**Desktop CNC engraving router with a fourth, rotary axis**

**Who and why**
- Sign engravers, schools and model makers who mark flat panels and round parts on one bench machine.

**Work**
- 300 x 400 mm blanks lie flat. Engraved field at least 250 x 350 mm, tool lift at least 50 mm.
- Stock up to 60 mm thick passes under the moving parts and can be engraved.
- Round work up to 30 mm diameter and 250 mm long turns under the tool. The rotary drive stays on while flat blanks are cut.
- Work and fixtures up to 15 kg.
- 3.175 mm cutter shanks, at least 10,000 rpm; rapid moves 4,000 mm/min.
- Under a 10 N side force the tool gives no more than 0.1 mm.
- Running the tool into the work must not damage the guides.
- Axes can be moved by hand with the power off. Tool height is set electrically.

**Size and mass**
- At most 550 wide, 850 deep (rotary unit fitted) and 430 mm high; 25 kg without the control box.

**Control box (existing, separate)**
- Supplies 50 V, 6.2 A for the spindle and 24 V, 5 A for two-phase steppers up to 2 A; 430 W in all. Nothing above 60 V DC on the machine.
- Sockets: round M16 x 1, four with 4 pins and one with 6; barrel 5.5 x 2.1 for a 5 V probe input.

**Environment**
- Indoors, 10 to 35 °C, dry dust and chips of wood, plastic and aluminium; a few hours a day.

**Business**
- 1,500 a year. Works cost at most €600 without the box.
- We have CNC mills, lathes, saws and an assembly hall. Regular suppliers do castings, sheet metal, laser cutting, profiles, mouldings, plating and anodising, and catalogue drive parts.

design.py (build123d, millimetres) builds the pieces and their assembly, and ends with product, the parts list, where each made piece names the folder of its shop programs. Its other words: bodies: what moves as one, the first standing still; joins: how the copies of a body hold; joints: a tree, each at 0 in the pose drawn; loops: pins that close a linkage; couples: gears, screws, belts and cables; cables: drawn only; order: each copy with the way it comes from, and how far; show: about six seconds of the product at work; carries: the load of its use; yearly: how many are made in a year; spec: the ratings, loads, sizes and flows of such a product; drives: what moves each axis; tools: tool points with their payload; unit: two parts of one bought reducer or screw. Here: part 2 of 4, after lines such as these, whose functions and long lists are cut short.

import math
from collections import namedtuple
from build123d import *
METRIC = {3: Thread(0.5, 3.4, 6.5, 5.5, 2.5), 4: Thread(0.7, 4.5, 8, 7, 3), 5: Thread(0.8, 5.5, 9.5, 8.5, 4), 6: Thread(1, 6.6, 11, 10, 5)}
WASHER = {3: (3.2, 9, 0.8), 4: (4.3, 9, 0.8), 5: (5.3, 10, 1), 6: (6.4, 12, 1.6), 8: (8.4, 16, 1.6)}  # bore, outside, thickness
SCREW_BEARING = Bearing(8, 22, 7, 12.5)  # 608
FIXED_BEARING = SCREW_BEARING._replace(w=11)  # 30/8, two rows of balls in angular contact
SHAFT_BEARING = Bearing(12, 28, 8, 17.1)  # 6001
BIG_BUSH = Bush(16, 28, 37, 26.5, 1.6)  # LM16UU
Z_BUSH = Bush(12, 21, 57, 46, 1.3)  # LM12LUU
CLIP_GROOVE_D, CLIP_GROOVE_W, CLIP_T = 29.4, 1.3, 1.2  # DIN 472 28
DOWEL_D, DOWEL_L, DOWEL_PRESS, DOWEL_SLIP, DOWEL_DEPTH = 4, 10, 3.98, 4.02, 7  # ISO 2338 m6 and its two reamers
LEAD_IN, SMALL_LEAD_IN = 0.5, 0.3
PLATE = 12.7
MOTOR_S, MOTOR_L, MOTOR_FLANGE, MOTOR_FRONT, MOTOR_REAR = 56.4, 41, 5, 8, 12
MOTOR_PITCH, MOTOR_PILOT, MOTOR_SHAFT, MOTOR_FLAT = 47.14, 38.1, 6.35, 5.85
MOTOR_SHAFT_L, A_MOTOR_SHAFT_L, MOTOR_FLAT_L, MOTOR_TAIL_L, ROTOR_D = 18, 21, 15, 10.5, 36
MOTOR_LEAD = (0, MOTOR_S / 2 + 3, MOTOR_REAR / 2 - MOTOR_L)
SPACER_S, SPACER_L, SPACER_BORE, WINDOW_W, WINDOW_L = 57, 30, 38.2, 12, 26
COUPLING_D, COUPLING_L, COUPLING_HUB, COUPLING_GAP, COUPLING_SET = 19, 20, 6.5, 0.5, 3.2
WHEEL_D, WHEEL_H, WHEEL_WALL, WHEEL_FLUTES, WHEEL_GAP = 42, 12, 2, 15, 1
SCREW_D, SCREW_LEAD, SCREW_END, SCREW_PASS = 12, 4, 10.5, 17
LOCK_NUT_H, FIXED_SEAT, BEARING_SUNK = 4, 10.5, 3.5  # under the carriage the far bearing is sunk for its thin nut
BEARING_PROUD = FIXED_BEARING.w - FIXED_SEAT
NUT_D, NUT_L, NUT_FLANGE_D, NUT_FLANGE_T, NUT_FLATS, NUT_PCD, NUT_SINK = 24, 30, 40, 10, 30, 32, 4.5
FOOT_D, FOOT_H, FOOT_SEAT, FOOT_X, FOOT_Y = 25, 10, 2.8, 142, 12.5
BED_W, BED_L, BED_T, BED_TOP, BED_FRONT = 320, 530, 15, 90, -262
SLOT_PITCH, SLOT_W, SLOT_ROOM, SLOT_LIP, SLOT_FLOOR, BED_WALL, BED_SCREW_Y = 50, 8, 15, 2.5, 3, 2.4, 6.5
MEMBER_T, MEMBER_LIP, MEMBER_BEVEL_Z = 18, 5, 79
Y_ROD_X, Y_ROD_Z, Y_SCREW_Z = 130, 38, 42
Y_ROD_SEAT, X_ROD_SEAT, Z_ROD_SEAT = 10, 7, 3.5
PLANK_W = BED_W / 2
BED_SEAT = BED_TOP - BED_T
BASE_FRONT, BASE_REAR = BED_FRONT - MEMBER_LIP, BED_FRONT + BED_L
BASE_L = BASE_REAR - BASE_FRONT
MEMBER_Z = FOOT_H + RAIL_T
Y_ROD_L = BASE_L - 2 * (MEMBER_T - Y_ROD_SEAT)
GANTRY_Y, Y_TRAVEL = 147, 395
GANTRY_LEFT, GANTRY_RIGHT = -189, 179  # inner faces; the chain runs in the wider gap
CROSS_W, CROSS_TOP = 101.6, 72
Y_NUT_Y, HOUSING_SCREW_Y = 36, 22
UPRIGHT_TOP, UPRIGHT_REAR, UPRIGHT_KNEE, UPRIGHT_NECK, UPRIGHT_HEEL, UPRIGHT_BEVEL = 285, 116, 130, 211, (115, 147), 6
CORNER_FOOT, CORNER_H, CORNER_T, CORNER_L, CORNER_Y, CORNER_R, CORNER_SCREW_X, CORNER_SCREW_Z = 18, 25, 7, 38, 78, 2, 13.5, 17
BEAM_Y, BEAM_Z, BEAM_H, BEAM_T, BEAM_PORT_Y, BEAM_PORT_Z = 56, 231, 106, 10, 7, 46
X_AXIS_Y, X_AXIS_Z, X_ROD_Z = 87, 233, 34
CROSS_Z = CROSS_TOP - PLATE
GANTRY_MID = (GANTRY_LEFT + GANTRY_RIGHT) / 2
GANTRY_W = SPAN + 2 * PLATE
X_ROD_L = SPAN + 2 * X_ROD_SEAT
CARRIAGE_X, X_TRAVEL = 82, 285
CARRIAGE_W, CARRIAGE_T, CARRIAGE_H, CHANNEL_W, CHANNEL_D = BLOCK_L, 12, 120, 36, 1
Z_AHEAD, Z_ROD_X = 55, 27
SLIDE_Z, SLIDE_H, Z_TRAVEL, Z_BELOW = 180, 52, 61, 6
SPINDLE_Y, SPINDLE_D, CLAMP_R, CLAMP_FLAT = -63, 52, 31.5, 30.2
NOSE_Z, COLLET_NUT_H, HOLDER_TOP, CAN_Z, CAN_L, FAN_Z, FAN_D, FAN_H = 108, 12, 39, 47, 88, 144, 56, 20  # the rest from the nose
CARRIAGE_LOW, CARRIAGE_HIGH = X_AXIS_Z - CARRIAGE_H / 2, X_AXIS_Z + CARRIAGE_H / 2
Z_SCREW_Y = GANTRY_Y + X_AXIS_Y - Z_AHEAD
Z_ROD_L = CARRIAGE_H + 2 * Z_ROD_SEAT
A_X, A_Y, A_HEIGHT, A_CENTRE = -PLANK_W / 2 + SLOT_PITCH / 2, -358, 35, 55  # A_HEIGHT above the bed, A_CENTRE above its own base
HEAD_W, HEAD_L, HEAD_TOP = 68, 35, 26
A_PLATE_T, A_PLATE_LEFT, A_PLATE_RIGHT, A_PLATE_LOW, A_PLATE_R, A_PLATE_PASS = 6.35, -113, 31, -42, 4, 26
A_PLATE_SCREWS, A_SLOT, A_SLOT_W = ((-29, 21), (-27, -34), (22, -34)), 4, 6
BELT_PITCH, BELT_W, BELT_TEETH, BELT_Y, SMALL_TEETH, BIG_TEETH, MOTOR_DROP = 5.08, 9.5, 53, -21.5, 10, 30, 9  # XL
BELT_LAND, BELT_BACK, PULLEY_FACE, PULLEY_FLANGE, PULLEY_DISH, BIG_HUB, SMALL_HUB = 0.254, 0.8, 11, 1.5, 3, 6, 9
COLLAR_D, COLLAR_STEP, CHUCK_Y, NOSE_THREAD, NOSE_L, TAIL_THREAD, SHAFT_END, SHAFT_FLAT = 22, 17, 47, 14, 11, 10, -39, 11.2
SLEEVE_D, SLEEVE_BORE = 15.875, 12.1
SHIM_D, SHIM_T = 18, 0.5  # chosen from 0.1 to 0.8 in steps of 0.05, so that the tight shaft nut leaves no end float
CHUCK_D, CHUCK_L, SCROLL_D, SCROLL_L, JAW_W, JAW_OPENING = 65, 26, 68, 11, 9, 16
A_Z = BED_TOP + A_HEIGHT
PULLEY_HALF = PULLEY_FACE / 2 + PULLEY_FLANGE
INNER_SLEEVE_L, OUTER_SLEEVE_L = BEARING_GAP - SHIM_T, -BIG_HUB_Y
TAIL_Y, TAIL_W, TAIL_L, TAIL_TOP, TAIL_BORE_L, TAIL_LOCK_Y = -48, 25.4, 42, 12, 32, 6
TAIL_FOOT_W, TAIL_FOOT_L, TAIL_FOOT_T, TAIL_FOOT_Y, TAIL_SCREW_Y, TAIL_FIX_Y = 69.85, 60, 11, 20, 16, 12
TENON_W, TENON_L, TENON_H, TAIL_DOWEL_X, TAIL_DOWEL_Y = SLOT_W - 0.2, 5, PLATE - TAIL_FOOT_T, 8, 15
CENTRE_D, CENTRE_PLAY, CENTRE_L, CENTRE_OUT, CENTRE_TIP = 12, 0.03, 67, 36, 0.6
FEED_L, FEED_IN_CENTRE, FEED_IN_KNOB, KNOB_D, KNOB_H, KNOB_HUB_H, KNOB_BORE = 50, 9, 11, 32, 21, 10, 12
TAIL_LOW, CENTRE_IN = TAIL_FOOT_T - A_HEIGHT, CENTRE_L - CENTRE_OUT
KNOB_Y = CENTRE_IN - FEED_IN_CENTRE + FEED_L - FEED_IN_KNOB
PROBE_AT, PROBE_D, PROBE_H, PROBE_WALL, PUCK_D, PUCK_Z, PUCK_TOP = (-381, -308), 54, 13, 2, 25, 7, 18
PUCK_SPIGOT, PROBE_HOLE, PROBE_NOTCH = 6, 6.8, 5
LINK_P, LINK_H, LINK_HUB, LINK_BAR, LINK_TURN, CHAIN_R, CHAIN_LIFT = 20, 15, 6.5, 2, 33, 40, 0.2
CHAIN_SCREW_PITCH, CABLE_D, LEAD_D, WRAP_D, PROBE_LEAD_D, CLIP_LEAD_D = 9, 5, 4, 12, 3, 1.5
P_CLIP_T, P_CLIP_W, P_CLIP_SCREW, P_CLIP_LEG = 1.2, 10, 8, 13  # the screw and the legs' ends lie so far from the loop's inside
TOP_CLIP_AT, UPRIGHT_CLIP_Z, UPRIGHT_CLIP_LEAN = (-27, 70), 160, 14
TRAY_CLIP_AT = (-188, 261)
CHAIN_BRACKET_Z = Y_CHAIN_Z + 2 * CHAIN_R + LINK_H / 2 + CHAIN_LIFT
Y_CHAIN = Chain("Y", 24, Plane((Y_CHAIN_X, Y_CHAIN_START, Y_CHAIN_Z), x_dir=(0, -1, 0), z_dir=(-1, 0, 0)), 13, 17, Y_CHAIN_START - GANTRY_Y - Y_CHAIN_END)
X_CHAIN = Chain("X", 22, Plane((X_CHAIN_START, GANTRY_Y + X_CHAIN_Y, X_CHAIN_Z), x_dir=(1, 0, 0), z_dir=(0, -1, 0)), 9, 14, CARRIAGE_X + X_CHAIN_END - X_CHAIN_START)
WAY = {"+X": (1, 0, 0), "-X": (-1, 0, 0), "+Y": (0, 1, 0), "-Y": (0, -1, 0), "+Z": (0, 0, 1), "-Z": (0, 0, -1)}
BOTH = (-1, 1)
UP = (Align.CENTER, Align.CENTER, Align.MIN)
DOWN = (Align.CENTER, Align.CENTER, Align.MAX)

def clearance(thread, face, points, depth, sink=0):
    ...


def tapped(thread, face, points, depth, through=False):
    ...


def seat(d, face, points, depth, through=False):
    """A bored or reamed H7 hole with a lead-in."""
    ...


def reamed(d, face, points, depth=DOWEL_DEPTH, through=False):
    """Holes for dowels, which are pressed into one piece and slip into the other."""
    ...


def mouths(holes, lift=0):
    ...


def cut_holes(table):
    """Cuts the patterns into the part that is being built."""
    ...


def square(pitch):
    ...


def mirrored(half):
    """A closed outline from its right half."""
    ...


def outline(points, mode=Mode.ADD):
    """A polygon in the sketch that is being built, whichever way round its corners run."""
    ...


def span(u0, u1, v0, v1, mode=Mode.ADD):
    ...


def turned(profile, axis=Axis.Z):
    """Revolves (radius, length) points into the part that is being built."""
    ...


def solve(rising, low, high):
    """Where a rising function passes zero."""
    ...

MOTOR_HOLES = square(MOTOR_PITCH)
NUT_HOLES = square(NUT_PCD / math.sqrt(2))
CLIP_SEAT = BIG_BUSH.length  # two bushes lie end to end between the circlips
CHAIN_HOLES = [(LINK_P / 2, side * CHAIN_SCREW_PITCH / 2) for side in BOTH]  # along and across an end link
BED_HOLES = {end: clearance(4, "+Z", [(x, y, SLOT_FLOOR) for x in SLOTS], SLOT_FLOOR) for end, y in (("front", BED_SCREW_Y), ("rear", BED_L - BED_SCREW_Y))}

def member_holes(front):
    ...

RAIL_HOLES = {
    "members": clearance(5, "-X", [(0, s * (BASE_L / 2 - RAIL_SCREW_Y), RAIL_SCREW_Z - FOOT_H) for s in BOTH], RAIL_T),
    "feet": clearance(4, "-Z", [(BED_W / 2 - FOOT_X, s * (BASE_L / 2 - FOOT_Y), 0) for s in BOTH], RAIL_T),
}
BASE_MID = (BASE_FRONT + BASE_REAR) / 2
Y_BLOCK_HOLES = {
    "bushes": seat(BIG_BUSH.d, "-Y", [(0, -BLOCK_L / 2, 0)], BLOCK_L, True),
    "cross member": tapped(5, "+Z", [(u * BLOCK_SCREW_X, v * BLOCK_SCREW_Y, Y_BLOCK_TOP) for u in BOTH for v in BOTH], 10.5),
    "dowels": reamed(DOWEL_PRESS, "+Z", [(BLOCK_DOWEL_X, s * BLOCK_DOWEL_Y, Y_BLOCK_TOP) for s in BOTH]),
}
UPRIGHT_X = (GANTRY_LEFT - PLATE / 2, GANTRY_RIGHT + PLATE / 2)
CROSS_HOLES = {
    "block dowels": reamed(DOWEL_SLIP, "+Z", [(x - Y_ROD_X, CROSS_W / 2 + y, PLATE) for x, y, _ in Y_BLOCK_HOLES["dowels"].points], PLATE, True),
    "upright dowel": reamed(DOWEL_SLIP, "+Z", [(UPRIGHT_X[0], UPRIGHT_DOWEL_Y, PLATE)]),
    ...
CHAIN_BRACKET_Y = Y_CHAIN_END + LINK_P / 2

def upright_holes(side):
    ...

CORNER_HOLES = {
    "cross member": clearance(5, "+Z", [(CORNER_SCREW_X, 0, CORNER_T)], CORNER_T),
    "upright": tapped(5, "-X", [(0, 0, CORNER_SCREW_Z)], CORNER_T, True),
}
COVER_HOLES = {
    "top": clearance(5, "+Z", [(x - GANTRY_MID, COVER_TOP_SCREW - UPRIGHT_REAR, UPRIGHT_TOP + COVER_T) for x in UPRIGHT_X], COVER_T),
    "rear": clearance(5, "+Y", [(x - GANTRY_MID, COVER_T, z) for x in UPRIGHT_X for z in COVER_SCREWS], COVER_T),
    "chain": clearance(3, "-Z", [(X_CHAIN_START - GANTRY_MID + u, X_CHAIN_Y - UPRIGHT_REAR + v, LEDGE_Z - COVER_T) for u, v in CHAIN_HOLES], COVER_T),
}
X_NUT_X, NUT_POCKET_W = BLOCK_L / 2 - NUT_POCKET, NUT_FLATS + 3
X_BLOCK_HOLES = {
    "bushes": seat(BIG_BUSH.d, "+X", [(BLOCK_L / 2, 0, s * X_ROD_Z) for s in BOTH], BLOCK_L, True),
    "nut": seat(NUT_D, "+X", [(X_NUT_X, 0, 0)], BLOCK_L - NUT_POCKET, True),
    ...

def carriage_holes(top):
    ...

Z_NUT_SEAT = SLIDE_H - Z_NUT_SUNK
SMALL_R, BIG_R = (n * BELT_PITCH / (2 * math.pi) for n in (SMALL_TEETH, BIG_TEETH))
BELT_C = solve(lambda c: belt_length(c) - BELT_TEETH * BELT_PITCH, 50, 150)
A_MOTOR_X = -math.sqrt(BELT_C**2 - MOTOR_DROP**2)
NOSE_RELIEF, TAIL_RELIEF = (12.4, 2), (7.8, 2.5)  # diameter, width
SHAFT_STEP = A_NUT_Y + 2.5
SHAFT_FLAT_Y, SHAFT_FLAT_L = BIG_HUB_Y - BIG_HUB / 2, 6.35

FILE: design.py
def make_rotary_shaft():
    nose, tail, body, end = NOSE_THREAD / 2, TAIL_THREAD / 2, SHAFT_BEARING.bore / 2, CHUCK_Y + NOSE_L
    with BuildPart() as shaft:
        turned([
            (0, SHAFT_END), (tail - 1, SHAFT_END), (tail, SHAFT_END + 1), (tail, SHAFT_STEP), (body - LEAD_IN, SHAFT_STEP), (body, SHAFT_STEP + LEAD_IN),
            (body, HEAD_L), (COLLAR_STEP / 2, HEAD_L), (COLLAR_STEP / 2, HEAD_L + 1.5), (COLLAR_D / 2, HEAD_L + 1.5), (COLLAR_D / 2, CHUCK_Y),
            (nose, CHUCK_Y), (nose, end - 0.8), (nose - 0.8, end), (0, end),  # M14 x 1 nose of the chuck
        ], Axis.Y)
        for (d, width), start, r in ((NOSE_RELIEF, CHUCK_Y, nose), (TAIL_RELIEF, SHAFT_STEP - TAIL_RELIEF[1], tail)):
            with BuildSketch():
                span(d / 2, r, start, start + width)
            revolve(axis=Axis.Y, mode=Mode.SUBTRACT)
        with Locations((0, SHAFT_FLAT_Y, SHAFT_FLAT - body)):  # flat for the pulley's set screw
            Box(2 * body, SHAFT_FLAT_L, body, align=UP, mode=Mode.SUBTRACT)
    return shaft.part


def sleeve(length):
    with BuildPart() as tube:
        Cylinder(SLEEVE_D / 2, length, align=UP)
        Cylinder(SLEEVE_BORE / 2, length, align=UP, mode=Mode.SUBTRACT)
    return tube.part


def make_bearing_sleeve():
    return sleeve(INNER_SLEEVE_L)


def make_pulley_sleeve():
    return sleeve(OUTER_SLEEVE_L)


TAIL_FOOT_HOLES = {
    "bed": clearance(6, "+Z", [(u * SLOT_PITCH / 2, v * TAIL_SCREW_Y, TAIL_FOOT_T) for u in BOTH for v in BOTH], TAIL_FOOT_T),
    "body": clearance(5, "-Z", [(0, s * TAIL_FIX_Y, 0) for s in BOTH], TAIL_FOOT_T, 5.5),
    "dowels": reamed(DOWEL_SLIP, "-Z", [(s * TAIL_DOWEL_X, s * TAIL_DOWEL_Y, 0) for s in BOTH], TAIL_FOOT_T, True),
}


def make_tailstock_foot():
    with BuildPart() as foot:
        Box(TAIL_FOOT_W, TAIL_FOOT_L, TAIL_FOOT_T, align=UP)
        with Locations(*[(-SLOT_PITCH / 2, s * (TAIL_FOOT_L - TENON_L) / 2) for s in BOTH]):  # tenons for the T-slot, clear of the slot nuts
            Box(TENON_W, TENON_L, TENON_H, align=DOWN)
        cut_holes(TAIL_FOOT_HOLES)
    return foot.part


TAIL_HOLES = {
    "centre": seat(CENTRE_D, "-Y", [(0, 0, 0)], TAIL_BORE_L),
    "feed": tapped(6, "+Y", [(0, TAIL_L, 0)], TAIL_L - TAIL_BORE_L, True),
    "lock": tapped(4, "+Z", [(0, TAIL_LOCK_Y, TAIL_TOP)], TAIL_TOP - CENTRE_D / 2 + 0.5, True),
    "foot": tapped(5, "-Z", [(0, TAIL_FOOT_Y + s * TAIL_FIX_Y, TAIL_LOW) for s in BOTH], 12),
    "dowels": reamed(DOWEL_PRESS, "-Z", [(x, TAIL_FOOT_Y + y, TAIL_LOW) for x, y, _ in TAIL_FOOT_HOLES["dowels"].points]),
}


def make_tailstock_body():
    with BuildPart() as body:
        with BuildSketch(Plane.XZ):
            span(-TAIL_W / 2, TAIL_W / 2, TAIL_LOW, TAIL_TOP)
        extrude(amount=-TAIL_L)
        cut_holes(TAIL_HOLES)
    return body.part


CENTRE_R = (CENTRE_D - CENTRE_PLAY) / 2
CENTRE_CONE = (CENTRE_R - CENTRE_TIP / 2) / math.tan(math.radians(30))  # a 60 degree centre
CENTRE_HOLES = {"feed": tapped(6, "-Z", [(0, 0, 0)], FEED_IN_CENTRE + 2)}


def make_tailstock_centre():
    with BuildPart() as centre:
        turned([(0, 0), (CENTRE_R - LEAD_IN, 0), (CENTRE_R, LEAD_IN), (CENTRE_R, CENTRE_L - CENTRE_CONE), (CENTRE_TIP / 2, CENTRE_L), (0, CENTRE_L)])
        cut_holes(CENTRE_HOLES)
    return centre.part


# ---------------------------------------------------------------- touch plate
PUCK_HOLES = {"terminal": tapped(3, "-Z", [(0, 0, -PROBE_WALL)], 6.5)}


def notch_section():
    """The notch for the two leads, inside the base's rim."""
    with BuildSketch(Plane.YZ.offset(PROBE_D / 2 - 2 * PROBE_WALL)) as section:
        outline(mirrored([(PROBE_NOTCH / 2 + 0.3, 0), (PROBE_NOTCH / 2, PUCK_Z - PROBE_WALL)]))
    return section.sketch


def make_touch_plate_base():
    """A shell that insulates the puck from the bed."""
    r, socket, w, lean = PROBE_D / 2, PUCK_D / 2 + 0.15, PROBE_WALL, 0.3
    with BuildPart() as base:
        with BuildSketch(Plane.XZ) as half:
            outline([
                (PROBE_HOLE / 2, PUCK_Z - w), (socket + w, PUCK_Z - w), (socket + w + lean, PROBE_H - w), (r - w - lean, PROBE_H - w), (r - w, 0), (r, 0),
                (r - lean, PROBE_H), (socket + lean, PROBE_H), (socket, PUCK_Z), (PROBE_HOLE / 2, PUCK_Z),
            ])
            fillet(half.vertices().sort_by_distance((r, PROBE_H, 0))[0], 3.5)
            for corner, radius in (((r - w, PROBE_H - w), 1.5), ((socket + w, PROBE_H - w), 0.6), ((socket + w, PUCK_Z - w), 2), ((socket, PUCK_Z), 0.5), ((socket, PROBE_H), 1)):
                fillet(half.vertices().sort_by_distance((*corner, 0))[0], radius)
        revolve(axis=Axis.Z)
        extrude(notch_section(), 2 * w, dir=WAY["+X"], mode=Mode.SUBTRACT)
    return base.part


def make_touch_plate_puck():
    with BuildPart() as puck:
        Cylinder(PUCK_D / 2, PUCK_TOP - PUCK_Z, align=UP)
        chamfer(puck.edges().filter_by(GeomType.CIRCLE), LEAD_IN)
        Cylinder(PUCK_SPIGOT / 2, PROBE_WALL, align=DOWN)  # through the base, so that the tag is clamped on metal
        cut_holes(PUCK_HOLES)
    return puck.part


# ---------------------------------------------------------------- bought: fasteners
def cap_screw(thread, length):
    size = METRIC[thread]
    with BuildPart() as screw:
        r, tip, head = thread / 2, 0.12 * thread, size.head / 2
        turned([(0, -length), (r - tip, -length), (r, tip - length), (r, 0), (head, 0), (head, 0.9 * thread), (head - 0.1 * thread, thread), (0, thread)])
        with BuildSketch(Plane.XY.offset(thread)):
            RegularPolygon(size.key / 2, 6, major_radius=False)
        extrude(amount=-0.55 * thread, mode=Mode.SUBTRACT)
    return screw.part


def button_screw(thread, length):
    r, head, high = thread / 2, 0.95 * thread, 0.55 * thread
    with BuildPart() as screw:
        with BuildSketch(Plane.XZ):
            with BuildLine():
                Polyline((0.4 * thread, high), (0, high), (0, -length), (r - 0.4, -length), (r, 0.4 - length), (r, 0), (head, 0), (head, 0.3))
                RadiusArc((head, 0.3), (0.4 * thread, high), -thread)
            make_face()
        revolve(axis=Axis.Z)
        with BuildSketch(Plane.XY.offset(high)):
            RegularPolygon(0.32 * thread, 6, major_radius=False)
        extrude(amount=-0.4 * thread, mode=Mode.SUBTRACT)
    return screw.part


def countersunk_screw(length):
    with BuildPart() as screw:  # M3
        turned([(0, -length), (1.2, -length), (1.5, 0.3 - length), (1.5, -1.86), (3.36, 0), (0, 0)])
        with BuildSketch():
            RegularPolygon(1, 6, major_radius=False)
        extrude(amount=-1.2, mode=Mode.SUBTRACT)
    return screw.part


def set_screw(length):
    with BuildPart() as screw:
        turned([(0, -length), (1.5, -length), (2, 0.5 - length), (2, 0), (0, 0)])
        with BuildSketch():
            RegularPolygon(1, 6, major_radius=False)
        extrude(amount=-2.3, mode=Mode.SUBTRACT)
    return screw.part


def washer(thread):
    bore, outside, thick = WASHER[thread]
    with BuildPart() as ring:
        Cylinder(outside / 2, thick, align=UP)
        Hole(bore / 2)
    return ring.part


def make_dowel():
    with BuildPart() as pin:
        Cylinder(DOWEL_D / 2, DOWEL_L, align=UP)
        chamfer(pin.edges().filter_by(GeomType.CIRCLE), DOWEL_D / 10)
    return pin.part


def make_shim():
    with BuildPart() as ring:
        Cylinder(SHIM_D / 2, SHIM_T, align=UP)
        Hole(SLEEVE_BORE / 2)
    return ring.part


def hexagon_nut(thread, flats, high, collar=0):
    with BuildPart() as nut:
        with BuildSketch():
            RegularPolygon(flats / 2, 6, major_radius=False)
        extrude(amount=high)
        if collar:  # holds the nylon ring
            with Locations((0, 0, high)):
                Cone(0.47 * flats, 0.4 * flats, collar, align=UP)
        Hole(thread / 2)
    return nut.part


def make_slot_nut():
    with BuildPart() as nut:
        Box(SLOT_ROOM - 1, 16, 4.5, align=DOWN)
        Box(SLOT_W - 0.4, 16, 1.8, align=UP)
        Hole(3)
    return nut.part


def make_bore_circlip():
    """As it lies in its groove."""
    r, width, lug, gap = CLIP_GROOVE_D / 2, 2.6, 4.8, 5.4
    with BuildPart() as ring:
        with BuildSketch():
            Circle(r)
            Circle(r - width, mode=Mode.SUBTRACT)
            half = math.degrees(math.asin((gap + lug) / (2 * r - lug)))
            with PolarLocations(r - lug / 2, 2, 180 - half, 2 * half, endpoint=True):
                Circle(lug / 2 - 0.05)
                Circle(lug / 5, mode=Mode.SUBTRACT)
            span(-2 * r, 0, -gap / 2, gap / 2, Mode.SUBTRACT)
        extrude(amount=CLIP_T)
    return ring.part


FOOT_WASHER = [(2.15, -FOOT_SEAT), (5.3, -FOOT_SEAT), (5.3, 1 - FOOT_SEAT), (2.15, 1 - FOOT_SEAT)]  # moulded in


def make_rubber_foot():
    r = FOOT_D / 2
    with BuildPart() as foot:
        turned([(2.15, 0), *FOOT_WASHER[:0:-1], (4.5, -FOOT_SEAT), (4.5, -FOOT_H), (r - 2.3, -FOOT_H), (r - 1.4, 1 - FOOT_H), (r, 0)])
    return foot.part


def make_foot_washer():
    with BuildPart() as ring:
        turned(FOOT_WASHER)
    return ring.part


# ---------------------------------------------------------------- bought: bearings and drive parts
def rod_holes(length, thread, depth):
    return {"near": tapped(thread, "-Z", [(0, 0, 0)], depth), "far": tapped(thread, "+Z", [(0, 0, length)], depth)}


Y_ROD_HOLES, X_ROD_HOLES, Z_ROD_HOLES = rod_holes(Y_ROD_L, 6, 16), rod_holes(X_ROD_L, 6, 16), rod_holes(Z_ROD_L, 5, 12)
ROD_UNDER = 0.01  # g6


def guide_rod(d, length, holes):
    with BuildPart() as rod:
        Cylinder((d - ROD_UNDER) / 2, length, align=UP)
        chamfer(rod.edges().filter_by(GeomType.CIRCLE), LEAD_IN)
        cut_holes(holes)
    return rod.part


def make_y_rod():
    return guide_rod(BIG_BUSH.rod, Y_ROD_L, Y_ROD_HOLES)


def make_x_rod():
    return guide_rod(BIG_BUSH.rod, X_ROD_L, X_ROD_HOLES)


def make_z_rod():
    return guide_rod(Z_BUSH.rod, Z_ROD_L, Z_ROD_HOLES)


def inner_ring(size):
    with BuildPart() as ring:
        Cylinder(size.race / 2, size.w, align=UP)
        Hole(size.bore / 2)
    return ring.part


def outer_ring(size):
    r, shield, inside = size.d / 2, size.d / 2 - 1.4, size.race / 2 + 0.05
    with BuildPart() as ring:
        turned([
            (inside, 0.3), (shield, 0.3), (shield, 0), (r - 0.3, 0), (r, 0.3), (r, size.w - 0.3), (r - 0.3, size.w), (shield, size.w),
            (shield, size.w - 0.3), (inside, size.w - 0.3),
        ])
    return ring.part


def ball_bush(size):
    with BuildPart() as bush:
        Cylinder(size.d / 2, size.length, align=UP)
        chamfer(bush.edges().filter_by(GeomType.CIRCLE), 0.5)
        with BuildSketch(Plane.XZ):
            for s in BOTH:  # ring grooves, and the seals at the ends
                span(size.d / 2 - 0.5, size.d / 2, (size.length + s * size.span) / 2, (size.length + s * size.span) / 2 - s * size.ring)
                span(0, 0.3 * size.d + 0.2 * size.rod, (size.length + s * size.length) / 2, (size.length + s * size.length) / 2 - s * 0.8)
        revolve(axis=Axis.Z, mode=Mode.SUBTRACT)
        Hole(size.rod / 2 + 0.02)
    return bush.part


# A screw's length over both bearings, from z = 0 at the motor end, and the length and pitch of the M8 thread beyond the far one.
Screw = namedtuple("Screw", "over tail pitch")
Y_SCREW, X_SCREW = Screw(BASE_L + BEARING_PROUD, 12, 1.25), Screw(GANTRY_W + BEARING_PROUD, 12, 1.25)
Z_SCREW = Screw(CARRIAGE_H + 2 * CARRIAGE_T + BEARING_PROUD - BEARING_SUNK, LOCK_NUT_H, 1)


def ball_screw(size, grooved=False):
    j, r, w, pin = SCREW_BEARING.bore / 2, SCREW_D / 2, FIXED_BEARING.w, MOTOR_SHAFT / 2
    shoulder, end = size.over - SCREW_BEARING.w, size.over + size.tail
    with BuildPart() as screw:
        turned([
            (0, -SCREW_END), (pin - 0.3, -SCREW_END), (pin, 0.3 - SCREW_END), (pin, -LOCK_NUT_H), (j, -LOCK_NUT_H), (j, w),
            (r, w), (r, shoulder), (j, shoulder), (j, end - 0.5), (j - 0.5, end), (0, end),
        ])
        with Locations((MOTOR_FLAT - pin, 0, -SCREW_END)):  # flat for the coupling
            Box(j, 2 * j, SCREW_END - LOCK_NUT_H - 1, align=(Align.MIN, Align.CENTER, Align.MIN), mode=Mode.SUBTRACT)
        if grooved:
            track = Solid.sweep(Face(Wire.make_circle(1.25, Plane((r + 0.2, 0, 0), z_dir=WAY["+Y"]))), Wire([Edge.make_helix(SCREW_LEAD, SCREW_LEAD, r + 0.2)]), is_frenet=True)
            turns = int((shoulder - w - 4) / SCREW_LEAD)
            for k in range(turns):
                add(track.moved(Location((0, 0, w + 2 + k * SCREW_LEAD), (0, 0, 90))), mode=Mode.SUBTRACT)
    return screw.part


def make_ball_nut():
    """The flange seats at z = 0, and the body lies above it."""
    with BuildPart() as nut:
        with BuildSketch():
            Circle(NUT_FLANGE_D / 2)
            Rectangle(NUT_FLANGE_D, NUT_FLATS, mode=Mode.INTERSECT)
        extrude(amount=-NUT_FLANGE_T)
        turned([(0, 0), (NUT_D / 2, 0), (NUT_D / 2, NUT_L - 0.8), (NUT_D / 2 - 0.8, NUT_L), (0, NUT_L)])
        cut_holes({"flange": NUT_FLANGE_HOLES})
        Hole(SCREW_D / 2)
        with Locations((0, 0, -NUT_FLANGE_T), (0, 0, NUT_L)):  # seats of the wipers
            Cylinder(SCREW_D / 2 + 2.5, 2, mode=Mode.SUBTRACT)
    return nut.part


NUT_FLANGE_HOLES = clearance(4, "-Z", [(u, v, -NUT_FLANGE_T) for u, v in NUT_HOLES], NUT_FLANGE_T, NUT_SINK)
COUPLING_HOLES = tapped(4, "+X", [(COUPLING_D / 2, 0, z) for z in (-COUPLING_SET, COUPLING_SET - COUPLING_L)], COUPLING_D / 2, True)


def make_coupling():
    with BuildPart() as coupling:
        Cylinder(COUPLING_D / 2, COUPLING_L, align=DOWN)
        Hole(MOTOR_SHAFT / 2 + 0.01)
        with Locations((0, 0, -COUPLING_L / 2)):  # relieved between the hubs
            Cylinder(MOTOR_SHAFT / 2 + 0.8, COUPLING_L - 2 * COUPLING_HUB, mode=Mode.SUBTRACT)
        for k in range(4):  # the slits that let it bend
            with Locations(Location((0, 0, 1.5 * (1.5 - k) - COUPLING_L / 2), (0, 0, 180 * k + 90 * (k // 2)))):
                with Locations((4, 0, 0)):
                    Box(COUPLING_D, COUPLING_D, 0.6, mode=Mode.SUBTRACT)
        cut_holes({"set screws": COUPLING_HOLES})
    return coupling.part


def motor_section(z):
    """The stepper's body behind its flange, with room for the screw heads."""
    with BuildSketch(Plane.XY.offset(z)) as section:
        Rectangle(MOTOR_S, MOTOR_S)
        chamfer(section.vertices(), 9)
        fillet(section.vertices(), 4)
        with Locations(*MOTOR_HOLES):
            Circle(4.8, mode=Mode.SUBTRACT)
    return section.sketch


def make_stepper_front_cap():
    with BuildPart() as cap:
        with BuildSketch():
            RectangleRounded(MOTOR_S, MOTOR_S, 4)
            with Locations(*MOTOR_HOLES):
                Circle(2.55, mode=Mode.SUBTRACT)
        extrude(amount=-MOTOR_FLANGE)
        extrude(motor_section(-MOTOR_FRONT), MOTOR_FRONT - MOTOR_FLANGE)
        Cylinder(MOTOR_PILOT / 2, 1.6, align=UP)
        Hole(MOTOR_SHAFT / 2 + 0.05)
    return cap.part


def make_stepper_stator():
    with BuildPart() as stator:
        extrude(motor_section(MOTOR_REAR - MOTOR_L), MOTOR_L - MOTOR_REAR - MOTOR_FRONT)
        Hole(ROTOR_D / 2 + 0.2)
    return stator.part


def make_stepper_rear_cap():
    with BuildPart() as cap:
        extrude(motor_section(-MOTOR_L), MOTOR_REAR)
        with Locations(MOTOR_LEAD):  # the lead's outlet
            Box(11, 4, 8, align=(Align.CENTER, Align.MAX, Align.CENTER))
        with Locations(*[(u, v, -MOTOR_L) for u, v in square(35)]):  # tie screws
            Cylinder(2.6, 1.2, align=UP, mode=Mode.SUBTRACT)
        Hole(MOTOR_SHAFT / 2 + 0.05)
    return cap.part


def stepper_rotor(nose, tail=0):
    """nose, tail: how far the shaft stands out before and behind the motor."""
    r, rear, front = MOTOR_SHAFT / 2, MOTOR_REAR - MOTOR_L + 0.1, -MOTOR_FRONT - 0.1
    with BuildPart() as rotor:
        turned([(0, -MOTOR_L - tail), (r, -MOTOR_L - tail), (r, rear), (ROTOR_D / 2, rear), (ROTOR_D / 2, front), (r, front), (r, nose), (0, nose)])
        with BuildSketch(Plane.XZ):  # flats
            span(MOTOR_FLAT - r, r, nose - MOTOR_FLAT_L, nose)
            if tail:
                span(MOTOR_FLAT - r, r, -MOTOR_L - tail, -MOTOR_L)
        extrude(amount=r, both=True, mode=Mode.SUBTRACT)
    return rotor.part


BELT_LEAN = math.asin((BIG_R - SMALL_R) / BELT_C)
BELT_RUN = BELT_C * math.cos(BELT_LEAN)
BELT_WRAP = SMALL_R * (math.pi - 2 * BELT_LEAN)


def belt_point(s, h):
    """s along the belt from the top of the big pulley, h outside the pitch line; the small pulley lies along +x."""
    sin, cos = math.sin(BELT_LEAN), math.cos(BELT_LEAN)
    if s < BELT_RUN:
        return (BIG_R + h) * sin + s * cos, (BIG_R + h) * cos - s * sin
    if (s := s - BELT_RUN) < BELT_WRAP:
        t = math.pi / 2 - BELT_LEAN - s / SMALL_R
        return BELT_C + (SMALL_R + h) * math.cos(t), (SMALL_R + h) * math.sin(t)
    if (s := s - BELT_WRAP) < BELT_RUN:
        return BELT_C + (SMALL_R + h) * sin - s * cos, -(SMALL_R + h) * cos - s * sin
    t = BELT_LEAN - math.pi / 2 - (s - BELT_RUN) / BIG_R
    return (BIG_R + h) * math.cos(t), (BIG_R + h) * math.sin(t)


def make_belt():
    tooth = [(-1.29, 0), (-0.69, 1.27), (0.69, 1.27), (1.29, 0), (BELT_PITCH / 2, 0)]
    with BuildPart() as belt:
        with BuildSketch():
            with BuildLine():
                a, b, c, d = (belt_point(s, BELT_BACK) for s in (0, BELT_RUN, BELT_RUN + BELT_WRAP, 2 * BELT_RUN + BELT_WRAP))
                Line(a, b)
                ThreePointArc(b, (BELT_C + SMALL_R + BELT_BACK, 0), c)
                Line(c, d)
                ThreePointArc(d, (-BIG_R - BELT_BACK, 0), a)
            make_face()
            outline([belt_point((k + 0.5) * BELT_PITCH + u, -BELT_LAND - deep) for k in range(BELT_TEETH) for u, deep in tooth], Mode.SUBTRACT)
        extrude(amount=BELT_W / 2, both=True)
    return belt.part


def pulley_set_screw(hub_d, hub_l):
    return tapped(4, "+X", [(hub_d / 2, 0, PULLEY_HALF + hub_l / 2)], hub_d / 2, True)


BIG_HUB_D, SMALL_HUB_D = 26, 15


def pulley(teeth, bore, hub_d, hub_l, first, dish=0):
    """An XL pulley about z, its teeth centred on z = 0 and its hub toward +z; first: the angle of a groove."""
    r = teeth * BELT_PITCH / (2 * math.pi) - BELT_LAND - 0.05
    with BuildPart() as wheel:
        with BuildSketch():
            Circle(r)
            with PolarLocations(r, teeth, first):
                outline([(0.3, 1.75), (-1.45, 0.85), (-1.45, -0.85), (0.3, -1.75)], Mode.SUBTRACT)
        extrude(amount=PULLEY_FACE / 2, both=True)
        with Locations((0, 0, PULLEY_FACE / 2), (0, 0, -PULLEY_HALF)):
            Cylinder(r + 3.2, PULLEY_FLANGE, align=UP)
        with Locations((0, 0, PULLEY_HALF)):
            Cylinder(hub_d / 2, hub_l, align=UP)
        if dish:
            with Locations((0, 0, -PULLEY_HALF)):
                Cone(r - 3, r - 4.5, dish, align=UP, mode=Mode.SUBTRACT)
        Hole(bore / 2 + 0.01)
        cut_holes({"set screw": pulley_set_screw(hub_d, hub_l)})
    return wheel.part


CHUCK_BOSS = 22


def make_chuck_body():
    with BuildPart() as body:
        turned([
            (NOSE_THREAD / 2, 0), (CHUCK_BOSS, 0), (CHUCK_BOSS, SCROLL_L), (CHUCK_D / 2, SCROLL_L), (CHUCK_D / 2, CHUCK_L - 0.6),
            (CHUCK_D / 2 - 0.6, CHUCK_L), (NOSE_THREAD / 2, CHUCK_L),
        ])
        with BuildSketch(Plane.XY.offset(CHUCK_L)):  # ways of the jaws
            with PolarLocations(CHUCK_D / 4 + 1, 3):
                Rectangle(CHUCK_D / 2, JAW_W)
        extrude(amount=-9, mode=Mode.SUBTRACT)
        with PolarLocations(CHUCK_D / 2, 3, 60):  # tommy bar holes
            with Locations(Location((0, 0, (SCROLL_L + CHUCK_L) / 2), (0, 90, 0))):
                Cylinder(2.5, 16, mode=Mode.SUBTRACT)
    return body.part


def make_chuck_scroll():
    r = SCROLL_D / 2
    with BuildPart() as ring:
        turned([(CHUCK_BOSS, 1), (r - 8, 1), (r - 7, 0), (r - 1, 0), (r, 1), (r, SCROLL_L - 2), (r - 2, SCROLL_L), (CHUCK_BOSS, SCROLL_L)])
        with PolarLocations(r, 6, 40):  # tommy bar holes
            with Locations(Location((0, 0, SCROLL_L / 2 - 0.5), (0, 90, 0))):
                Cylinder(2.5, 14, mode=Mode.SUBTRACT)
    return ring.part


def make_chuck_jaw():
    with BuildPart() as jaw:
        with BuildSketch(Plane.XZ):
            outline([(JAW_OPENING / 2 + x, CHUCK_L + z) for x, z in [(0, -9), (25, -9), (25, 4), (17, 4), (17, 8.5), (8.5, 8.5), (8.5, 13), (0, 13)]])
        extrude(amount=JAW_W / 2, both=True)
        chamfer(jaw.edges().filter_by(Axis.Z).group_by(Axis.X)[0], 3)
    return jaw.part


def make_star_knob():
    """The hub's face lies at z = 0."""
    with BuildPart() as knob:
        with BuildSketch(Plane.XY.offset(KNOB_HUB_H)):
            Circle(KNOB_D / 2 - 3.5)
            with PolarLocations(KNOB_D / 2 - 4, 8):
                Circle(4)
        extrude(amount=KNOB_H - KNOB_HUB_H)
        chamfer(knob.faces().sort_by(Axis.Z)[-1].edges(), 1)
        Cone(6, 7.5, KNOB_HUB_H, align=UP)
        Cylinder(4, KNOB_BORE + 1, align=UP, mode=Mode.SUBTRACT)
    return knob.part


def make_knob_bush():
    with BuildPart() as bush:  # moulded in
        turned([(3, 0), (4, 0), (4, KNOB_BORE + 1), (0, KNOB_BORE + 1), (0, KNOB_BORE), (3, KNOB_BORE)])
    return bush.part


def make_feed_screw():
    with BuildPart() as rod:
        turned([(0, -FEED_L), (2.4, -FEED_L), (3, 0.6 - FEED_L), (3, 0), (0, 0)])
    return rod.part


# ---------------------------------------------------------------- bought: spindle, with z = 0 at the collet's nose
SPINDLE_SHAFT, ARMATURE_D, SPINDLE_CAP, CUTTER_D = 8, 38, 7, 3.175
SPINDLE_LEAD = (-SPINDLE_D / 2 - 2, 0, CAN_Z + CAN_L - 4.5)


def make_spindle_housing():
    r, top, bore = SPINDLE_D / 2, CAN_Z + CAN_L, SPINDLE_SHAFT / 2 + 0.05
    with BuildPart() as can:
        turned([
            (bore, CAN_Z - 4), (12, CAN_Z - 4), (15, CAN_Z), (r - 1.5, CAN_Z), (r, CAN_Z + 1.5), (r, top - 3), (r - 0.6, top - 2.5), (r, top - 2),
            (r, top), (14, top + 1), (13, top + 7), (bore, top + 7),
            (bore, top - SPINDLE_CAP), (ARMATURE_D / 2 + 0.4, top - SPINDLE_CAP), (ARMATURE_D / 2 + 0.4, CAN_Z + SPINDLE_CAP), (bore, CAN_Z + SPINDLE_CAP),
        ])
        with Locations(*[(s * 15, s * 14, top) for s in BOTH]):  # tie screws
            Cylinder(3.2, 3.4, align=UP)
        with Locations(Plane(SPINDLE_LEAD, z_dir=WAY["+X"])):  # the lead's outlet
            Cylinder(3.2, 3, align=UP)
    return can.part


def make_spindle_armature():
    r, low, high, top = SPINDLE_SHAFT / 2, CAN_Z + SPINDLE_CAP + 0.1, CAN_Z + CAN_L - SPINDLE_CAP - 0.1, FAN_Z + FAN_H - 2
    with BuildPart() as armature:  # with its commutator
        turned([
            (0, HOLDER_TOP - 14), (r, HOLDER_TOP - 14), (r, low), (ARMATURE_D / 2, low), (ARMATURE_D / 2, high - 16), (10, high - 14), (10, high),
            (r, high), (r, top), (0, top),
        ])
    return armature.part


def make_spindle_fan():
    with BuildPart() as fan:
        with BuildSketch(Plane.XY.offset(FAN_Z)):
            Circle(FAN_D / 2)
            Circle(FAN_D / 2 - 2, mode=Mode.SUBTRACT)
        extrude(amount=FAN_H)
        with BuildSketch(Plane.XY.offset(FAN_Z + FAN_H - 2)):
            Circle(FAN_D / 2)
            Circle(FAN_D / 2 - 7, mode=Mode.SUBTRACT)
        extrude(amount=2)
        fillet(fan.faces().sort_by(Axis.Z)[-1].outer_wire().edges(), 1.5)
        with BuildSketch(Plane.XY.offset(FAN_Z + 2)):
            Circle(7)
            with PolarLocations(FAN_D / 4 + 2, 7):
                Rectangle(FAN_D / 2 - 6, 1.4)
            Circle(SPINDLE_SHAFT / 2, mode=Mode.SUBTRACT)
        extrude(amount=FAN_H - 5)
    return fan.part


def make_collet_holder():
    with BuildPart() as holder:  # ER11, nut thread M14 x 0.75
        turned([
            (5.5, 5), (7, 5), (7, 15), (6.5, 15), (6.5, 17), (7.5, 18), (7.5, HOLDER_TOP), (SPINDLE_SHAFT / 2, HOLDER_TOP),
            (SPINDLE_SHAFT / 2, HOLDER_TOP - 14), (3.7, HOLDER_TOP - 14), (3.7, 18),
        ])
        with Locations(Plane((0, -7.5, HOLDER_TOP - 6), z_dir=WAY["+Y"])):  # socket of its set screw
            Cylinder(1.6, 1.5, align=UP, mode=Mode.SUBTRACT)
        with Locations(*[(s * 7.5, 0, 17) for s in BOTH]):  # flats for a 13 spanner
            Box(2, 10, 7, align=UP, mode=Mode.SUBTRACT)
    return holder.part


def make_collet():
    with BuildPart() as collet:  # ER11
        turned([(CUTTER_D / 2, 0), (4, 0), (5.5, 3), (5.5, 5), (3.7, 18), (CUTTER_D / 2, 18)])
    return collet.part


def make_collet_nut():
    with BuildPart() as nut:
        with BuildSketch():
            RegularPolygon(8.5, 6, major_radius=False)
            Circle(9.5, mode=Mode.INTERSECT)
        extrude(amount=COLLET_NUT_H / 2)
        with Locations((0, 0, COLLET_NUT_H / 2)):
            Cylinder(9.5, COLLET_NUT_H / 2, align=UP)
        with BuildSketch(Plane.XZ):
            outline([(0, 0), (4, 0), (5.5, 3), (7, 3), (7, COLLET_NUT_H), (0, COLLET_NUT_H)])
        revolve(axis=Axis.Z, mode=Mode.SUBTRACT)
    return nut.part


# ---------------------------------------------------------------- bought: drag chains and plugs
def chain_link(width, end=False):
    """A link from its holes at the origin to its pins along +x; it bends toward +y. An end link has a floor for two screws."""
    half, gap, cheek, pin = LINK_H / 2, 0.15, 1.4, 2
    stop = gap + half * math.tan(math.radians(LINK_TURN / 2))
    band = [(gap, -half), (LINK_P - gap, -half), (LINK_P - gap, 0), (LINK_P - stop, half), (stop, half), (gap, 0)]
    outer, inner = width / 2 - cheek, width / 2 - 2 * cheek - gap
    with BuildPart() as link:
        for start, thick, hub, rooms in ((outer, cheek, 0, [LINK_P]), (outer - gap, gap, None, [0, LINK_P]), (inner, cheek, LINK_P, [0])):
            with BuildSketch(Plane.XY.offset(start), Plane.XY.offset(-start - thick)):
                outline(band)
                with Locations(*[(x, 0) for x in rooms]):
                    Circle(LINK_HUB + gap, mode=Mode.SUBTRACT)
                if hub is not None:
                    with Locations((hub, 0)):
                        Circle(LINK_HUB)
                Circle(pin + gap, mode=Mode.SUBTRACT)
            extrude(amount=thick)
        with Locations((LINK_P, 0, inner), (LINK_P, 0, -width / 2)):
            Cylinder(pin, width / 2 - inner, align=UP)
        with BuildSketch():  # cross bars
            if end:
                span(LINK_P / 2 - 4.5, LINK_P / 2 + 4.5, -half - CHAIN_LIFT, LINK_BAR - half)
            else:
                span(LINK_P / 2 - 4.5, LINK_P / 2 + 4.5, -half, LINK_BAR - half)
                span(LINK_P / 2 - 4.5, LINK_P / 2 + 4.5, half - LINK_BAR, half)
        extrude(amount=inner + 0.01, both=True)
        if end:
            with Locations(*END_LINK_SCREWS):
                CounterSinkHole(1.7, 3.36, LINK_H, 90)
    return link.part


END_LINK_SCREWS = [Plane((u, LINK_BAR - LINK_H / 2, v), z_dir=WAY["+Y"]).location for u, v in CHAIN_HOLES]


def chain_pins(chain, moved=0):
    """Where the pins lie in the chain's plane, when its moving end has gone so far toward the bend."""
    start = chain.fixed * LINK_P

    def rolled(bend):
        def path(s):
            turn = min(max(s - bend, 0) / CHAIN_R, math.pi)
            return min(s, bend) + CHAIN_R * math.sin(turn) - max(s - bend - math.pi * CHAIN_R, 0), CHAIN_R * (1 - math.cos(turn))

        s, pins = start, [path(start)]
        for _ in range(chain.free):
            step = LINK_P
            for _ in range(4):
                step *= LINK_P / math.dist(path(s + step), pins[-1])
            pins.append(path(s := s + step))
        return pins

    pins = rolled(solve(lambda bend: rolled(bend)[-1][0] - chain.end - moved, start, start + chain.free * LINK_P))
    return [(k * LINK_P, 0) for k in range(chain.fixed)] + pins + [(pins[-1][0] - LINK_P, pins[-1][1])]

def headings(pins):
    return [math.degrees(math.atan2(abs(b[1] - a[1]), b[0] - a[0])) for a, b in zip(pins, pins[1:])]


def link_places(chain):
    pins = chain_pins(chain)
    return [chain.plane.location * Location((*pin, 0), (0, 0, angle)) for pin, angle in zip(pins, headings(pins))]


PLUG_L, PLUG_D, PLUG_NOSE, INLINE_L = 39, 19, 9, 24


def make_plug_shell():
    """A round screw-lock plug from its nose at z = 0; the cable leaves along +z."""
    with BuildPart() as shell:
        turned([
            (6.5, PLUG_NOSE - 2), (8.5, PLUG_NOSE - 2), (8.5, PLUG_NOSE), (7.8, PLUG_NOSE), (7.8, PLUG_NOSE + 9), (8.5, PLUG_NOSE + 9),
            (8.5, PLUG_L - 12), (5.5, PLUG_L - 8), (5.5, PLUG_L), (CABLE_D / 2, PLUG_L), (CABLE_D / 2, PLUG_NOSE + 3), (6.5, PLUG_NOSE + 3),
        ])
        with BuildSketch(Plane.XY.offset(PLUG_NOSE)):  # the screwed ring, with its grip
            Circle(PLUG_D / 2)
            with PolarLocations(PLUG_D / 2, 18, 10):
                Rectangle(0.8, 1, mode=Mode.SUBTRACT)
            Circle(7, mode=Mode.SUBTRACT)
        extrude(amount=7)
        with Locations(*[(s * 6.5, 0, PLUG_L - 3.5) for s in BOTH]):  # ears of the cable clamp
            Box(4, 5, 5)
    return shell.part


def plug_insert(contacts):
    with BuildPart() as insert:
        Cylinder(6.5, PLUG_NOSE + 3, align=UP)
        with PolarLocations(3.8, contacts, 45):
            Cylinder(1.1, PLUG_NOSE, align=UP, mode=Mode.SUBTRACT)
        with Locations((0, 6.5, 0)):  # the keyway
            Cylinder(1, PLUG_NOSE - 2, align=UP, mode=Mode.SUBTRACT)
    return insert.part


def make_inline_plug():
    """A latched wire-to-wire plug and socket, along z."""
    with BuildPart() as plug:
        Box(11, 7, INLINE_L)
        with Locations((0, 0, -2)):
            Box(13, 8.5, 11)
        with Locations((0, 5, 1)):
            Box(5, 2.5, 14)
    return plug.part


CLIP_BOOT_L, CLIP_BOOT_R = 24, 4.5


def make_clip_boot():
    with BuildPart() as boot:
        turned([(0, 0), (2, 0), (2, 4), (CLIP_BOOT_R, 9), (CLIP_BOOT_R, 16), (3.6, CLIP_BOOT_L), (0, CLIP_BOOT_L)])
    return boot.part


def make_clip_jaws():
    with BuildPart() as jaws:
        with BuildSketch(Plane.XZ):
            outline([(x, CLIP_BOOT_L + z) for x, z in mirrored([(2.8, 0), (1.1, 13)])])
            with Locations(*[(0, CLIP_BOOT_L + 3 + 2 * k) for k in range(5)]):  # teeth
                Rectangle(1, 1, rotation=45, mode=Mode.SUBTRACT)
        extrude(amount=2, both=True)
    return jaws.part


TAG_T, TAG_L = 0.3, 12


def make_solder_tag():
    with BuildPart() as tag:
        with BuildSketch():
            Circle(2.75)
            SlotCenterPoint((TAG_L / 2, 0), (TAG_L - 1.5, 0), 3)
            Circle(1.6, mode=Mode.SUBTRACT)
            with Locations((TAG_L - 1.5, 0)):
                Circle(0.7, mode=Mode.SUBTRACT)
        extrude(amount=TAG_T)
    return tag.part


BARREL_L, BARREL_PLUG_L, BARREL_PLUG_R = 10, 40, 4


def make_probe_plug_barrel():
    with BuildPart() as barrel:  # fits a socket 5.5 x 2.1
        turned([(1.05, 0), (2.4, 0), (2.75, 0.5), (2.75, BARREL_L), (1.05, BARREL_L)])
    return barrel.part


def make_probe_plug_grip():
    with BuildPart() as grip:
        r = BARREL_PLUG_R
        turned([(0, BARREL_L), (r, BARREL_L), (r, BARREL_PLUG_L - 10), (r - 1, BARREL_PLUG_L - 8), (r - 1.5, BARREL_PLUG_L), (0, BARREL_PLUG_L)])
    return grip.part


def p_clip(d):
    """A closed P-clip for a bundle of this diameter, with its screw on z and its loop toward -x."""
    r, t = d / 2, P_CLIP_T
    with BuildPart() as clip:
        with BuildSketch(Plane.XZ):
            span(-r - P_CLIP_SCREW, P_CLIP_LEG - P_CLIP_SCREW, 0, 2 * t)
            with Locations((-r - P_CLIP_SCREW, r + t)):
                Circle(r + t)
                Circle(r, mode=Mode.SUBTRACT)
        extrude(amount=P_CLIP_W / 2, both=True)
        fillet(clip.edges().filter_by(Axis.Z).group_by(Axis.X)[-1], 4)
        Hole(2.2)
    return clip.part


CABLE_TIE_BUNDLE = PROBE_LEAD_D + CLIP_LEAD_D
CABLE_TIE_W, CABLE_TIE_T, CABLE_TIE_HEAD_L, CABLE_TIE_HEAD_W, CABLE_TIE_HEAD_H = 2.5, 1, 5, 4.7, 3.6


def make_cable_tie():
    """Drawn tight round the touch plate's two leads, which run along y."""
    r, t = CABLE_TIE_BUNDLE / 2, CABLE_TIE_T
    with BuildPart() as tie:
        with Locations((-r - t / 2, 0, -r - CABLE_TIE_HEAD_H / 2)):
            Box(CABLE_TIE_HEAD_L, CABLE_TIE_HEAD_W, CABLE_TIE_HEAD_H)
            fillet(tie.edges().filter_by(Axis.Z), CABLE_TIE_HEAD_L / 5)
            fillet(tie.faces().sort_by(Axis.Z)[0].edges(), t / 3)
            Box(2 * t, CABLE_TIE_W + 0.6, CABLE_TIE_HEAD_H, mode=Mode.SUBTRACT)  # the slot for the tail
            Box(t, CABLE_TIE_W, CABLE_TIE_HEAD_H)  # the tail, cut flush
        with BuildSketch(Plane.XZ):
            for size, mode in ((r + t, Mode.ADD), (r, Mode.SUBTRACT)):
                Circle(size, mode=mode)
                span(-size, 0, -size, 0, mode)
        extrude(amount=CABLE_TIE_W / 2, both=True)
    return tie.part


# ---------------------------------------------------------------- where the copies stand
def at(x=0, y=0, z=0, turn=0):
    return Location((x, y, z), (0, 0, turn))


def facing(point, way, across=None):
    return Plane(point, x_dir=WAY.get(across, across), z_dir=WAY.get(way, way)).location


def heads(place, holes, lift=0):
    """Screws or washers in the mouths of a piece's holes."""
    return [place * mouth for mouth in mouths(holes, lift - holes.sink)]


def backs(place, holes):
    """Screws or nuts at the far ends of a piece's holes."""
    return [place * mouth * Rot(180, 0, 0) for mouth in mouths(holes, -holes.depth)]


def inside(place, holes, reach):
    """Set screws whose tips lie so far under the mouths."""
    return heads(place, holes, SET_SCREW_L - reach)


def dowels(place, *patterns):
    """Dowels that stand half out of their holes."""
    return [pin for holes in patterns for pin in heads(place, holes, -DOWEL_L / 2)]


SET_SCREW_L = 6
MEMBERS = [(at(0, BASE_FRONT), member_holes(True)), (at(0, BASE_REAR, turn=180), member_holes(False))]
PLANKS = [at(s * PLANK_W / 2, BED_FRONT, BED_SEAT) for s in BOTH]
TRAY_RAIL, RIGHT_RAIL = at(-BED_W / 2, BASE_MID, FOOT_H), at(BED_W / 2, BASE_MID, FOOT_H, 180)
FEET = [*heads(TRAY_RAIL, RAIL_HOLES["feet"]), *heads(RIGHT_RAIL, RAIL_HOLES["feet"])]
Y_BLOCKS = [(s * Y_ROD_X, GANTRY_Y + CROSS_W / 2, Y_ROD_Z) for s in BOTH]
CROSS = at(0, GANTRY_Y, CROSS_Z)
UPRIGHTS = [(at(GANTRY_LEFT, GANTRY_Y), upright_holes(-1)), (at(GANTRY_RIGHT, GANTRY_Y), upright_holes(1))]
CORNERS = [at(GANTRY_LEFT, GANTRY_Y + CORNER_Y, CROSS_TOP), at(GANTRY_RIGHT, GANTRY_Y + CORNER_Y, CROSS_TOP, 180)]
COVER = at(GANTRY_MID, GANTRY_Y + UPRIGHT_REAR)
CHAIN_BRACKET = at(GANTRY_LEFT, GANTRY_Y + CHAIN_BRACKET_Y, CHAIN_BRACKET_Z)
X_LINE = GANTRY_Y + X_AXIS_Y
X_BLOCK = at(CARRIAGE_X, X_LINE, X_AXIS_Z)
TOP, BOTTOM = at(CARRIAGE_X, Z_SCREW_Y, CARRIAGE_HIGH), at(CARRIAGE_X, Z_SCREW_Y, CARRIAGE_LOW) * Rot(0, 180, 0)
TOP_HOLES, BOTTOM_HOLES = carriage_holes(True), carriage_holes(False)
SLIDE, SPINDLE = at(CARRIAGE_X, Z_SCREW_Y, SLIDE_Z), at(CARRIAGE_X, Z_SCREW_Y + SPINDLE_Y, NOSE_Z)
BUSH_PAIRS = [*[facing(p, "+Y", "+Z") for p in Y_BLOCKS], *[facing((CARRIAGE_X, X_LINE, X_AXIS_Z + s * X_ROD_Z), "+X", "+Y") for s in BOTH]]

# The drives of Y, X and Z: from the face that carries the spacer, with z along the screw and x toward the window.
DRIVES = [
    facing((0, BASE_REAR, Y_SCREW_Z), "-Y", "+Z"),
    facing((GANTRY_LEFT - PLATE, X_LINE, X_AXIS_Z), "+X", "+Y"),
    facing((CARRIAGE_X, Z_SCREW_Y, CARRIAGE_HIGH + CARRIAGE_T), "-Z", "+Y"),
]
SCREWS = [drive * at(z=-BEARING_PROUD) for drive in DRIVES]
SCREW_SPANS = [size.over for size in (Y_SCREW, X_SCREW, Z_SCREW)]
COUPLINGS = [screw * at(z=-LOCK_NUT_H - COUPLING_GAP) for screw in SCREWS]
SCREW_BEARINGS = [screw * at(z=over - SCREW_BEARING.w) for screw, over in zip(SCREWS, SCREW_SPANS)]
NUTS = [
    facing((0, GANTRY_Y + Y_NUT_Y, Y_SCREW_Z), "+Y", "+X"),
    facing((CARRIAGE_X + X_NUT_X, X_LINE, X_AXIS_Z), "-X", "+Y"),
    facing((CARRIAGE_X, Z_SCREW_Y, SLIDE_Z + Z_NUT_SEAT), "-Z", "+Y"),
]
MOTORS = [drive * at(z=-SPACER_L, turn=turn) for drive, turn in zip(DRIVES, (0, 0, 180))]
WHEELS = [drive * facing((0, 0, -SPACER_L - MOTOR_L - WHEEL_GAP), "-Z", "+X") for drive in DRIVES]

ROTARY, TAIL = at(A_X, A_Y, A_Z), at(A_X, TAIL_Y, A_Z)
TO_MOTOR = (A_MOTOR_X, 0, -MOTOR_DROP)
A_MOTOR, BELT = ROTARY * facing(TO_MOTOR, "-Y", "+Z"), ROTARY * facing((0, BELT_Y, 0), "+Y", TO_MOTOR)
BIG_PULLEY, SMALL_PULLEY, CHUCK = BELT * at(turn=180), BELT * at(BELT_C), ROTARY * facing((0, CHUCK_Y, 0), "+Y", "-X")
SHAFT_BEARINGS = [ROTARY * facing((0, y, 0), "+Y") for y in (HEAD_L - SHAFT_BEARING.w, 0)]
SMALL_GROOVE = math.degrees(math.pi / 2 - BELT_LEAN - (BELT_PITCH / 2 - BELT_RUN) / SMALL_R)
BIG_GROOVE = math.degrees(BELT_LEAN - math.pi / 2 - (BELT_PITCH / 2 - 2 * BELT_RUN - BELT_WRAP) / BIG_R)
A_PLATE_HEADS = [ROTARY * facing((x, -A_PLATE_T, z), "-Y") for x, z in A_PLATE_SCREWS]
TAIL_FOOT = at(A_X, TAIL_Y + TAIL_FOOT_Y, BED_TOP)
KNOB = TAIL * facing((0, KNOB_Y, 0), "+Y")
PROBE = at(*PROBE_AT, turn=134)
TERMINAL = PROBE * facing((0, 0, PUCK_Z - PROBE_WALL), "-Z", "+X")
TIE = PROBE * facing((PROBE_D / 2 - PROBE_WALL - 3.5, 0, CABLE_TIE_BUNDLE / 2 + 1.1), "-Z", "+Y")
Y_LINKS, X_LINKS = link_places(Y_CHAIN), link_places(X_CHAIN)

# In-line plugs point along their cables, away from the motors; round plugs point along their cables, away from their noses.
INLINE = {
    "Y": facing((-115, BASE_REAR + 66, 4.25), "-X", "-Y"),
    "X": facing((-229, 277, 238), (0.2, 0, -1), "+Y"),
    "Z": facing((CARRIAGE_X - 44, 198, 331), (0.35, 0.65, -0.67)),
    "A": facing((-150, -330, 24), (-0.55, 0.4, -0.75)),
    "spindle": facing((CARRIAGE_X - 66, 187, 308), (0, 0.5, 0.87), "+X"),
}
PLUGS = {
    "X": facing((-203.5, -202, PLUG_D / 2), (-0.04, 1, 0), "+Z"),
    "Z": facing((-223, -217, PLUG_D / 2), "+Y", "+Z"),
    "Y": facing((-260, -192, PLUG_D / 2), (0.15, 1, 0), "+Z"),
    "A": facing((-166, -286, 43), (-0.28, -0.77, -0.56)),
    "spindle": facing((-243.5, -214, PLUG_D / 2), (0.08, 1, 0), "+Z"),
}
PROBE_PLUG = facing((-354, -322, BARREL_PLUG_R), (0.92, 0.4, 0), "+Z")
CLIP = facing((-312, -279, CLIP_BOOT_R), (-0.95, 0.3, 0), "+Z")

# P-clips take the pull off the cables: on the carriage, between the two chains, and where they leave the tray.
TOP_CLIP = TOP * at(*TOP_CLIP_AT, CARRIAGE_T)
UPRIGHT_CLIP = facing((UPRIGHT_X[0], GANTRY_Y + UPRIGHT_REAR, UPRIGHT_CLIP_Z), "+Y", "+X") * at(turn=-UPRIGHT_CLIP_LEAN)
TRAY_CLIP = at(*TRAY_CLIP_AT, MEMBER_Z, 180)
P_CLIPS = [TOP_CLIP, UPRIGHT_CLIP, TRAY_CLIP]

PLACES = {
    "Front member": [MEMBERS[0][0]],
    "Rear member": [MEMBERS[1][0]],
    "Bed plank": PLANKS,
    "Bed screw, thread lock": [s for plank in PLANKS for s in heads(plank, BED_HOLES["front"])],
    "Rear bed screw, thread lock": [s for plank in PLANKS for s in heads(plank, BED_HOLES["rear"])],
    "Chain tray rail": [TRAY_RAIL],
    "Side rail": [RIGHT_RAIL],
    "Tray rail screw, thread lock": heads(TRAY_RAIL, RAIL_HOLES["members"]),
    "Side rail screw, thread lock": heads(RIGHT_RAIL, RAIL_HOLES["members"]),
    **{name: [foot * Rot(180, 0, 0) for foot in FEET] for name in ("Rubber foot", "Rubber foot washer")},
    "Foot screw, thread lock": [foot * at(z=FOOT_SEAT) for foot in FEET],
    "Y rod": [facing((x, BASE_FRONT + MEMBER_T - Y_ROD_SEAT, z), "+Y") for x, _, z in Y_BLOCKS],
    "Y rod washer": [s for place, holes in MEMBERS for s in heads(place, holes["rod screws"])],
    "Y rod screw": [s for place, holes in MEMBERS for s in heads(place, holes["rod screws"], WASHER[6][2])],
    "Y bearing block": [at(*p) for p in Y_BLOCKS],
    "Block dowel": dowels(at(*Y_BLOCKS[0]), Y_BLOCK_HOLES["dowels"]),
    "Ball bush": [pair * at(z=z) for pair in BUSH_PAIRS for z in (-BIG_BUSH.length, 0)],
    "Bush circlip": [pair * at(z=z) for pair in BUSH_PAIRS for z in (-CLIP_SEAT - CLIP_T, CLIP_SEAT)],
    "Y nut housing": [at(0, GANTRY_Y + Y_NUT_Y, Y_SCREW_Z)],
    "Cross member": [CROSS],
    "Cross member screw": [*heads(CROSS, CROSS_HOLES["blocks"]), *heads(CROSS, CROSS_HOLES["housing"])],
    "Left upright": [UPRIGHTS[0][0]],
    "Right upright": [UPRIGHTS[1][0]],
    "Upright dowel": [pin for place, holes in UPRIGHTS for pin in dowels(place, holes["dowel"])],
    "Upright screw": backs(CROSS, CROSS_HOLES["uprights"]),
    "Corner bracket": CORNERS,
    "Corner foot screw": [s for corner in CORNERS for s in heads(corner, CORNER_HOLES["cross member"])],
    "Corner side screw, thread lock": [s for place, holes in UPRIGHTS for s in heads(place, holes["corner"])],
    "Beam": [at(GANTRY_MID, GANTRY_Y + BEAM_Y, BEAM_Z)],
    "Beam screw": [s for place, holes in UPRIGHTS for s in heads(place, holes["beam"])],
    "Rear cover": [COVER],
    "Cover screw, thread lock": [*heads(COVER, COVER_HOLES["top"]), *heads(COVER, COVER_HOLES["rear"])],
    "X rod": [facing((GANTRY_LEFT - X_ROD_SEAT, X_LINE, X_AXIS_Z + s * X_ROD_Z), "+X") for s in BOTH],
    "X rod screw": [s for place, holes in UPRIGHTS for s in heads(place, holes["rod screws"])],
    "X bearing block": [X_BLOCK],
    "Carriage dowel": dowels(X_BLOCK, X_BLOCK_HOLES["bottom dowels"], X_BLOCK_HOLES["top dowels"]),
    "Top plate": [TOP],
    "Bottom plate": [BOTTOM],
    "Top plate washer": heads(TOP, TOP_HOLES["block"]),
    "Top plate screw, thread lock": heads(TOP, TOP_HOLES["block"], WASHER[5][2]),
    "Bottom plate screw, thread lock": heads(BOTTOM, BOTTOM_HOLES["block"]),
    "Z rod": [at(CARRIAGE_X + s * Z_ROD_X, Z_SCREW_Y, CARRIAGE_LOW - Z_ROD_SEAT) for s in BOTH],
    "Z rod screw, thread lock": [*heads(BOTTOM, BOTTOM_HOLES["rod screws"]), *heads(TOP, TOP_HOLES["rod screws"])],
    "Z slide": [SLIDE],
    "Long ball bush": [SLIDE * at(s * Z_ROD_X) for s in BOTH],
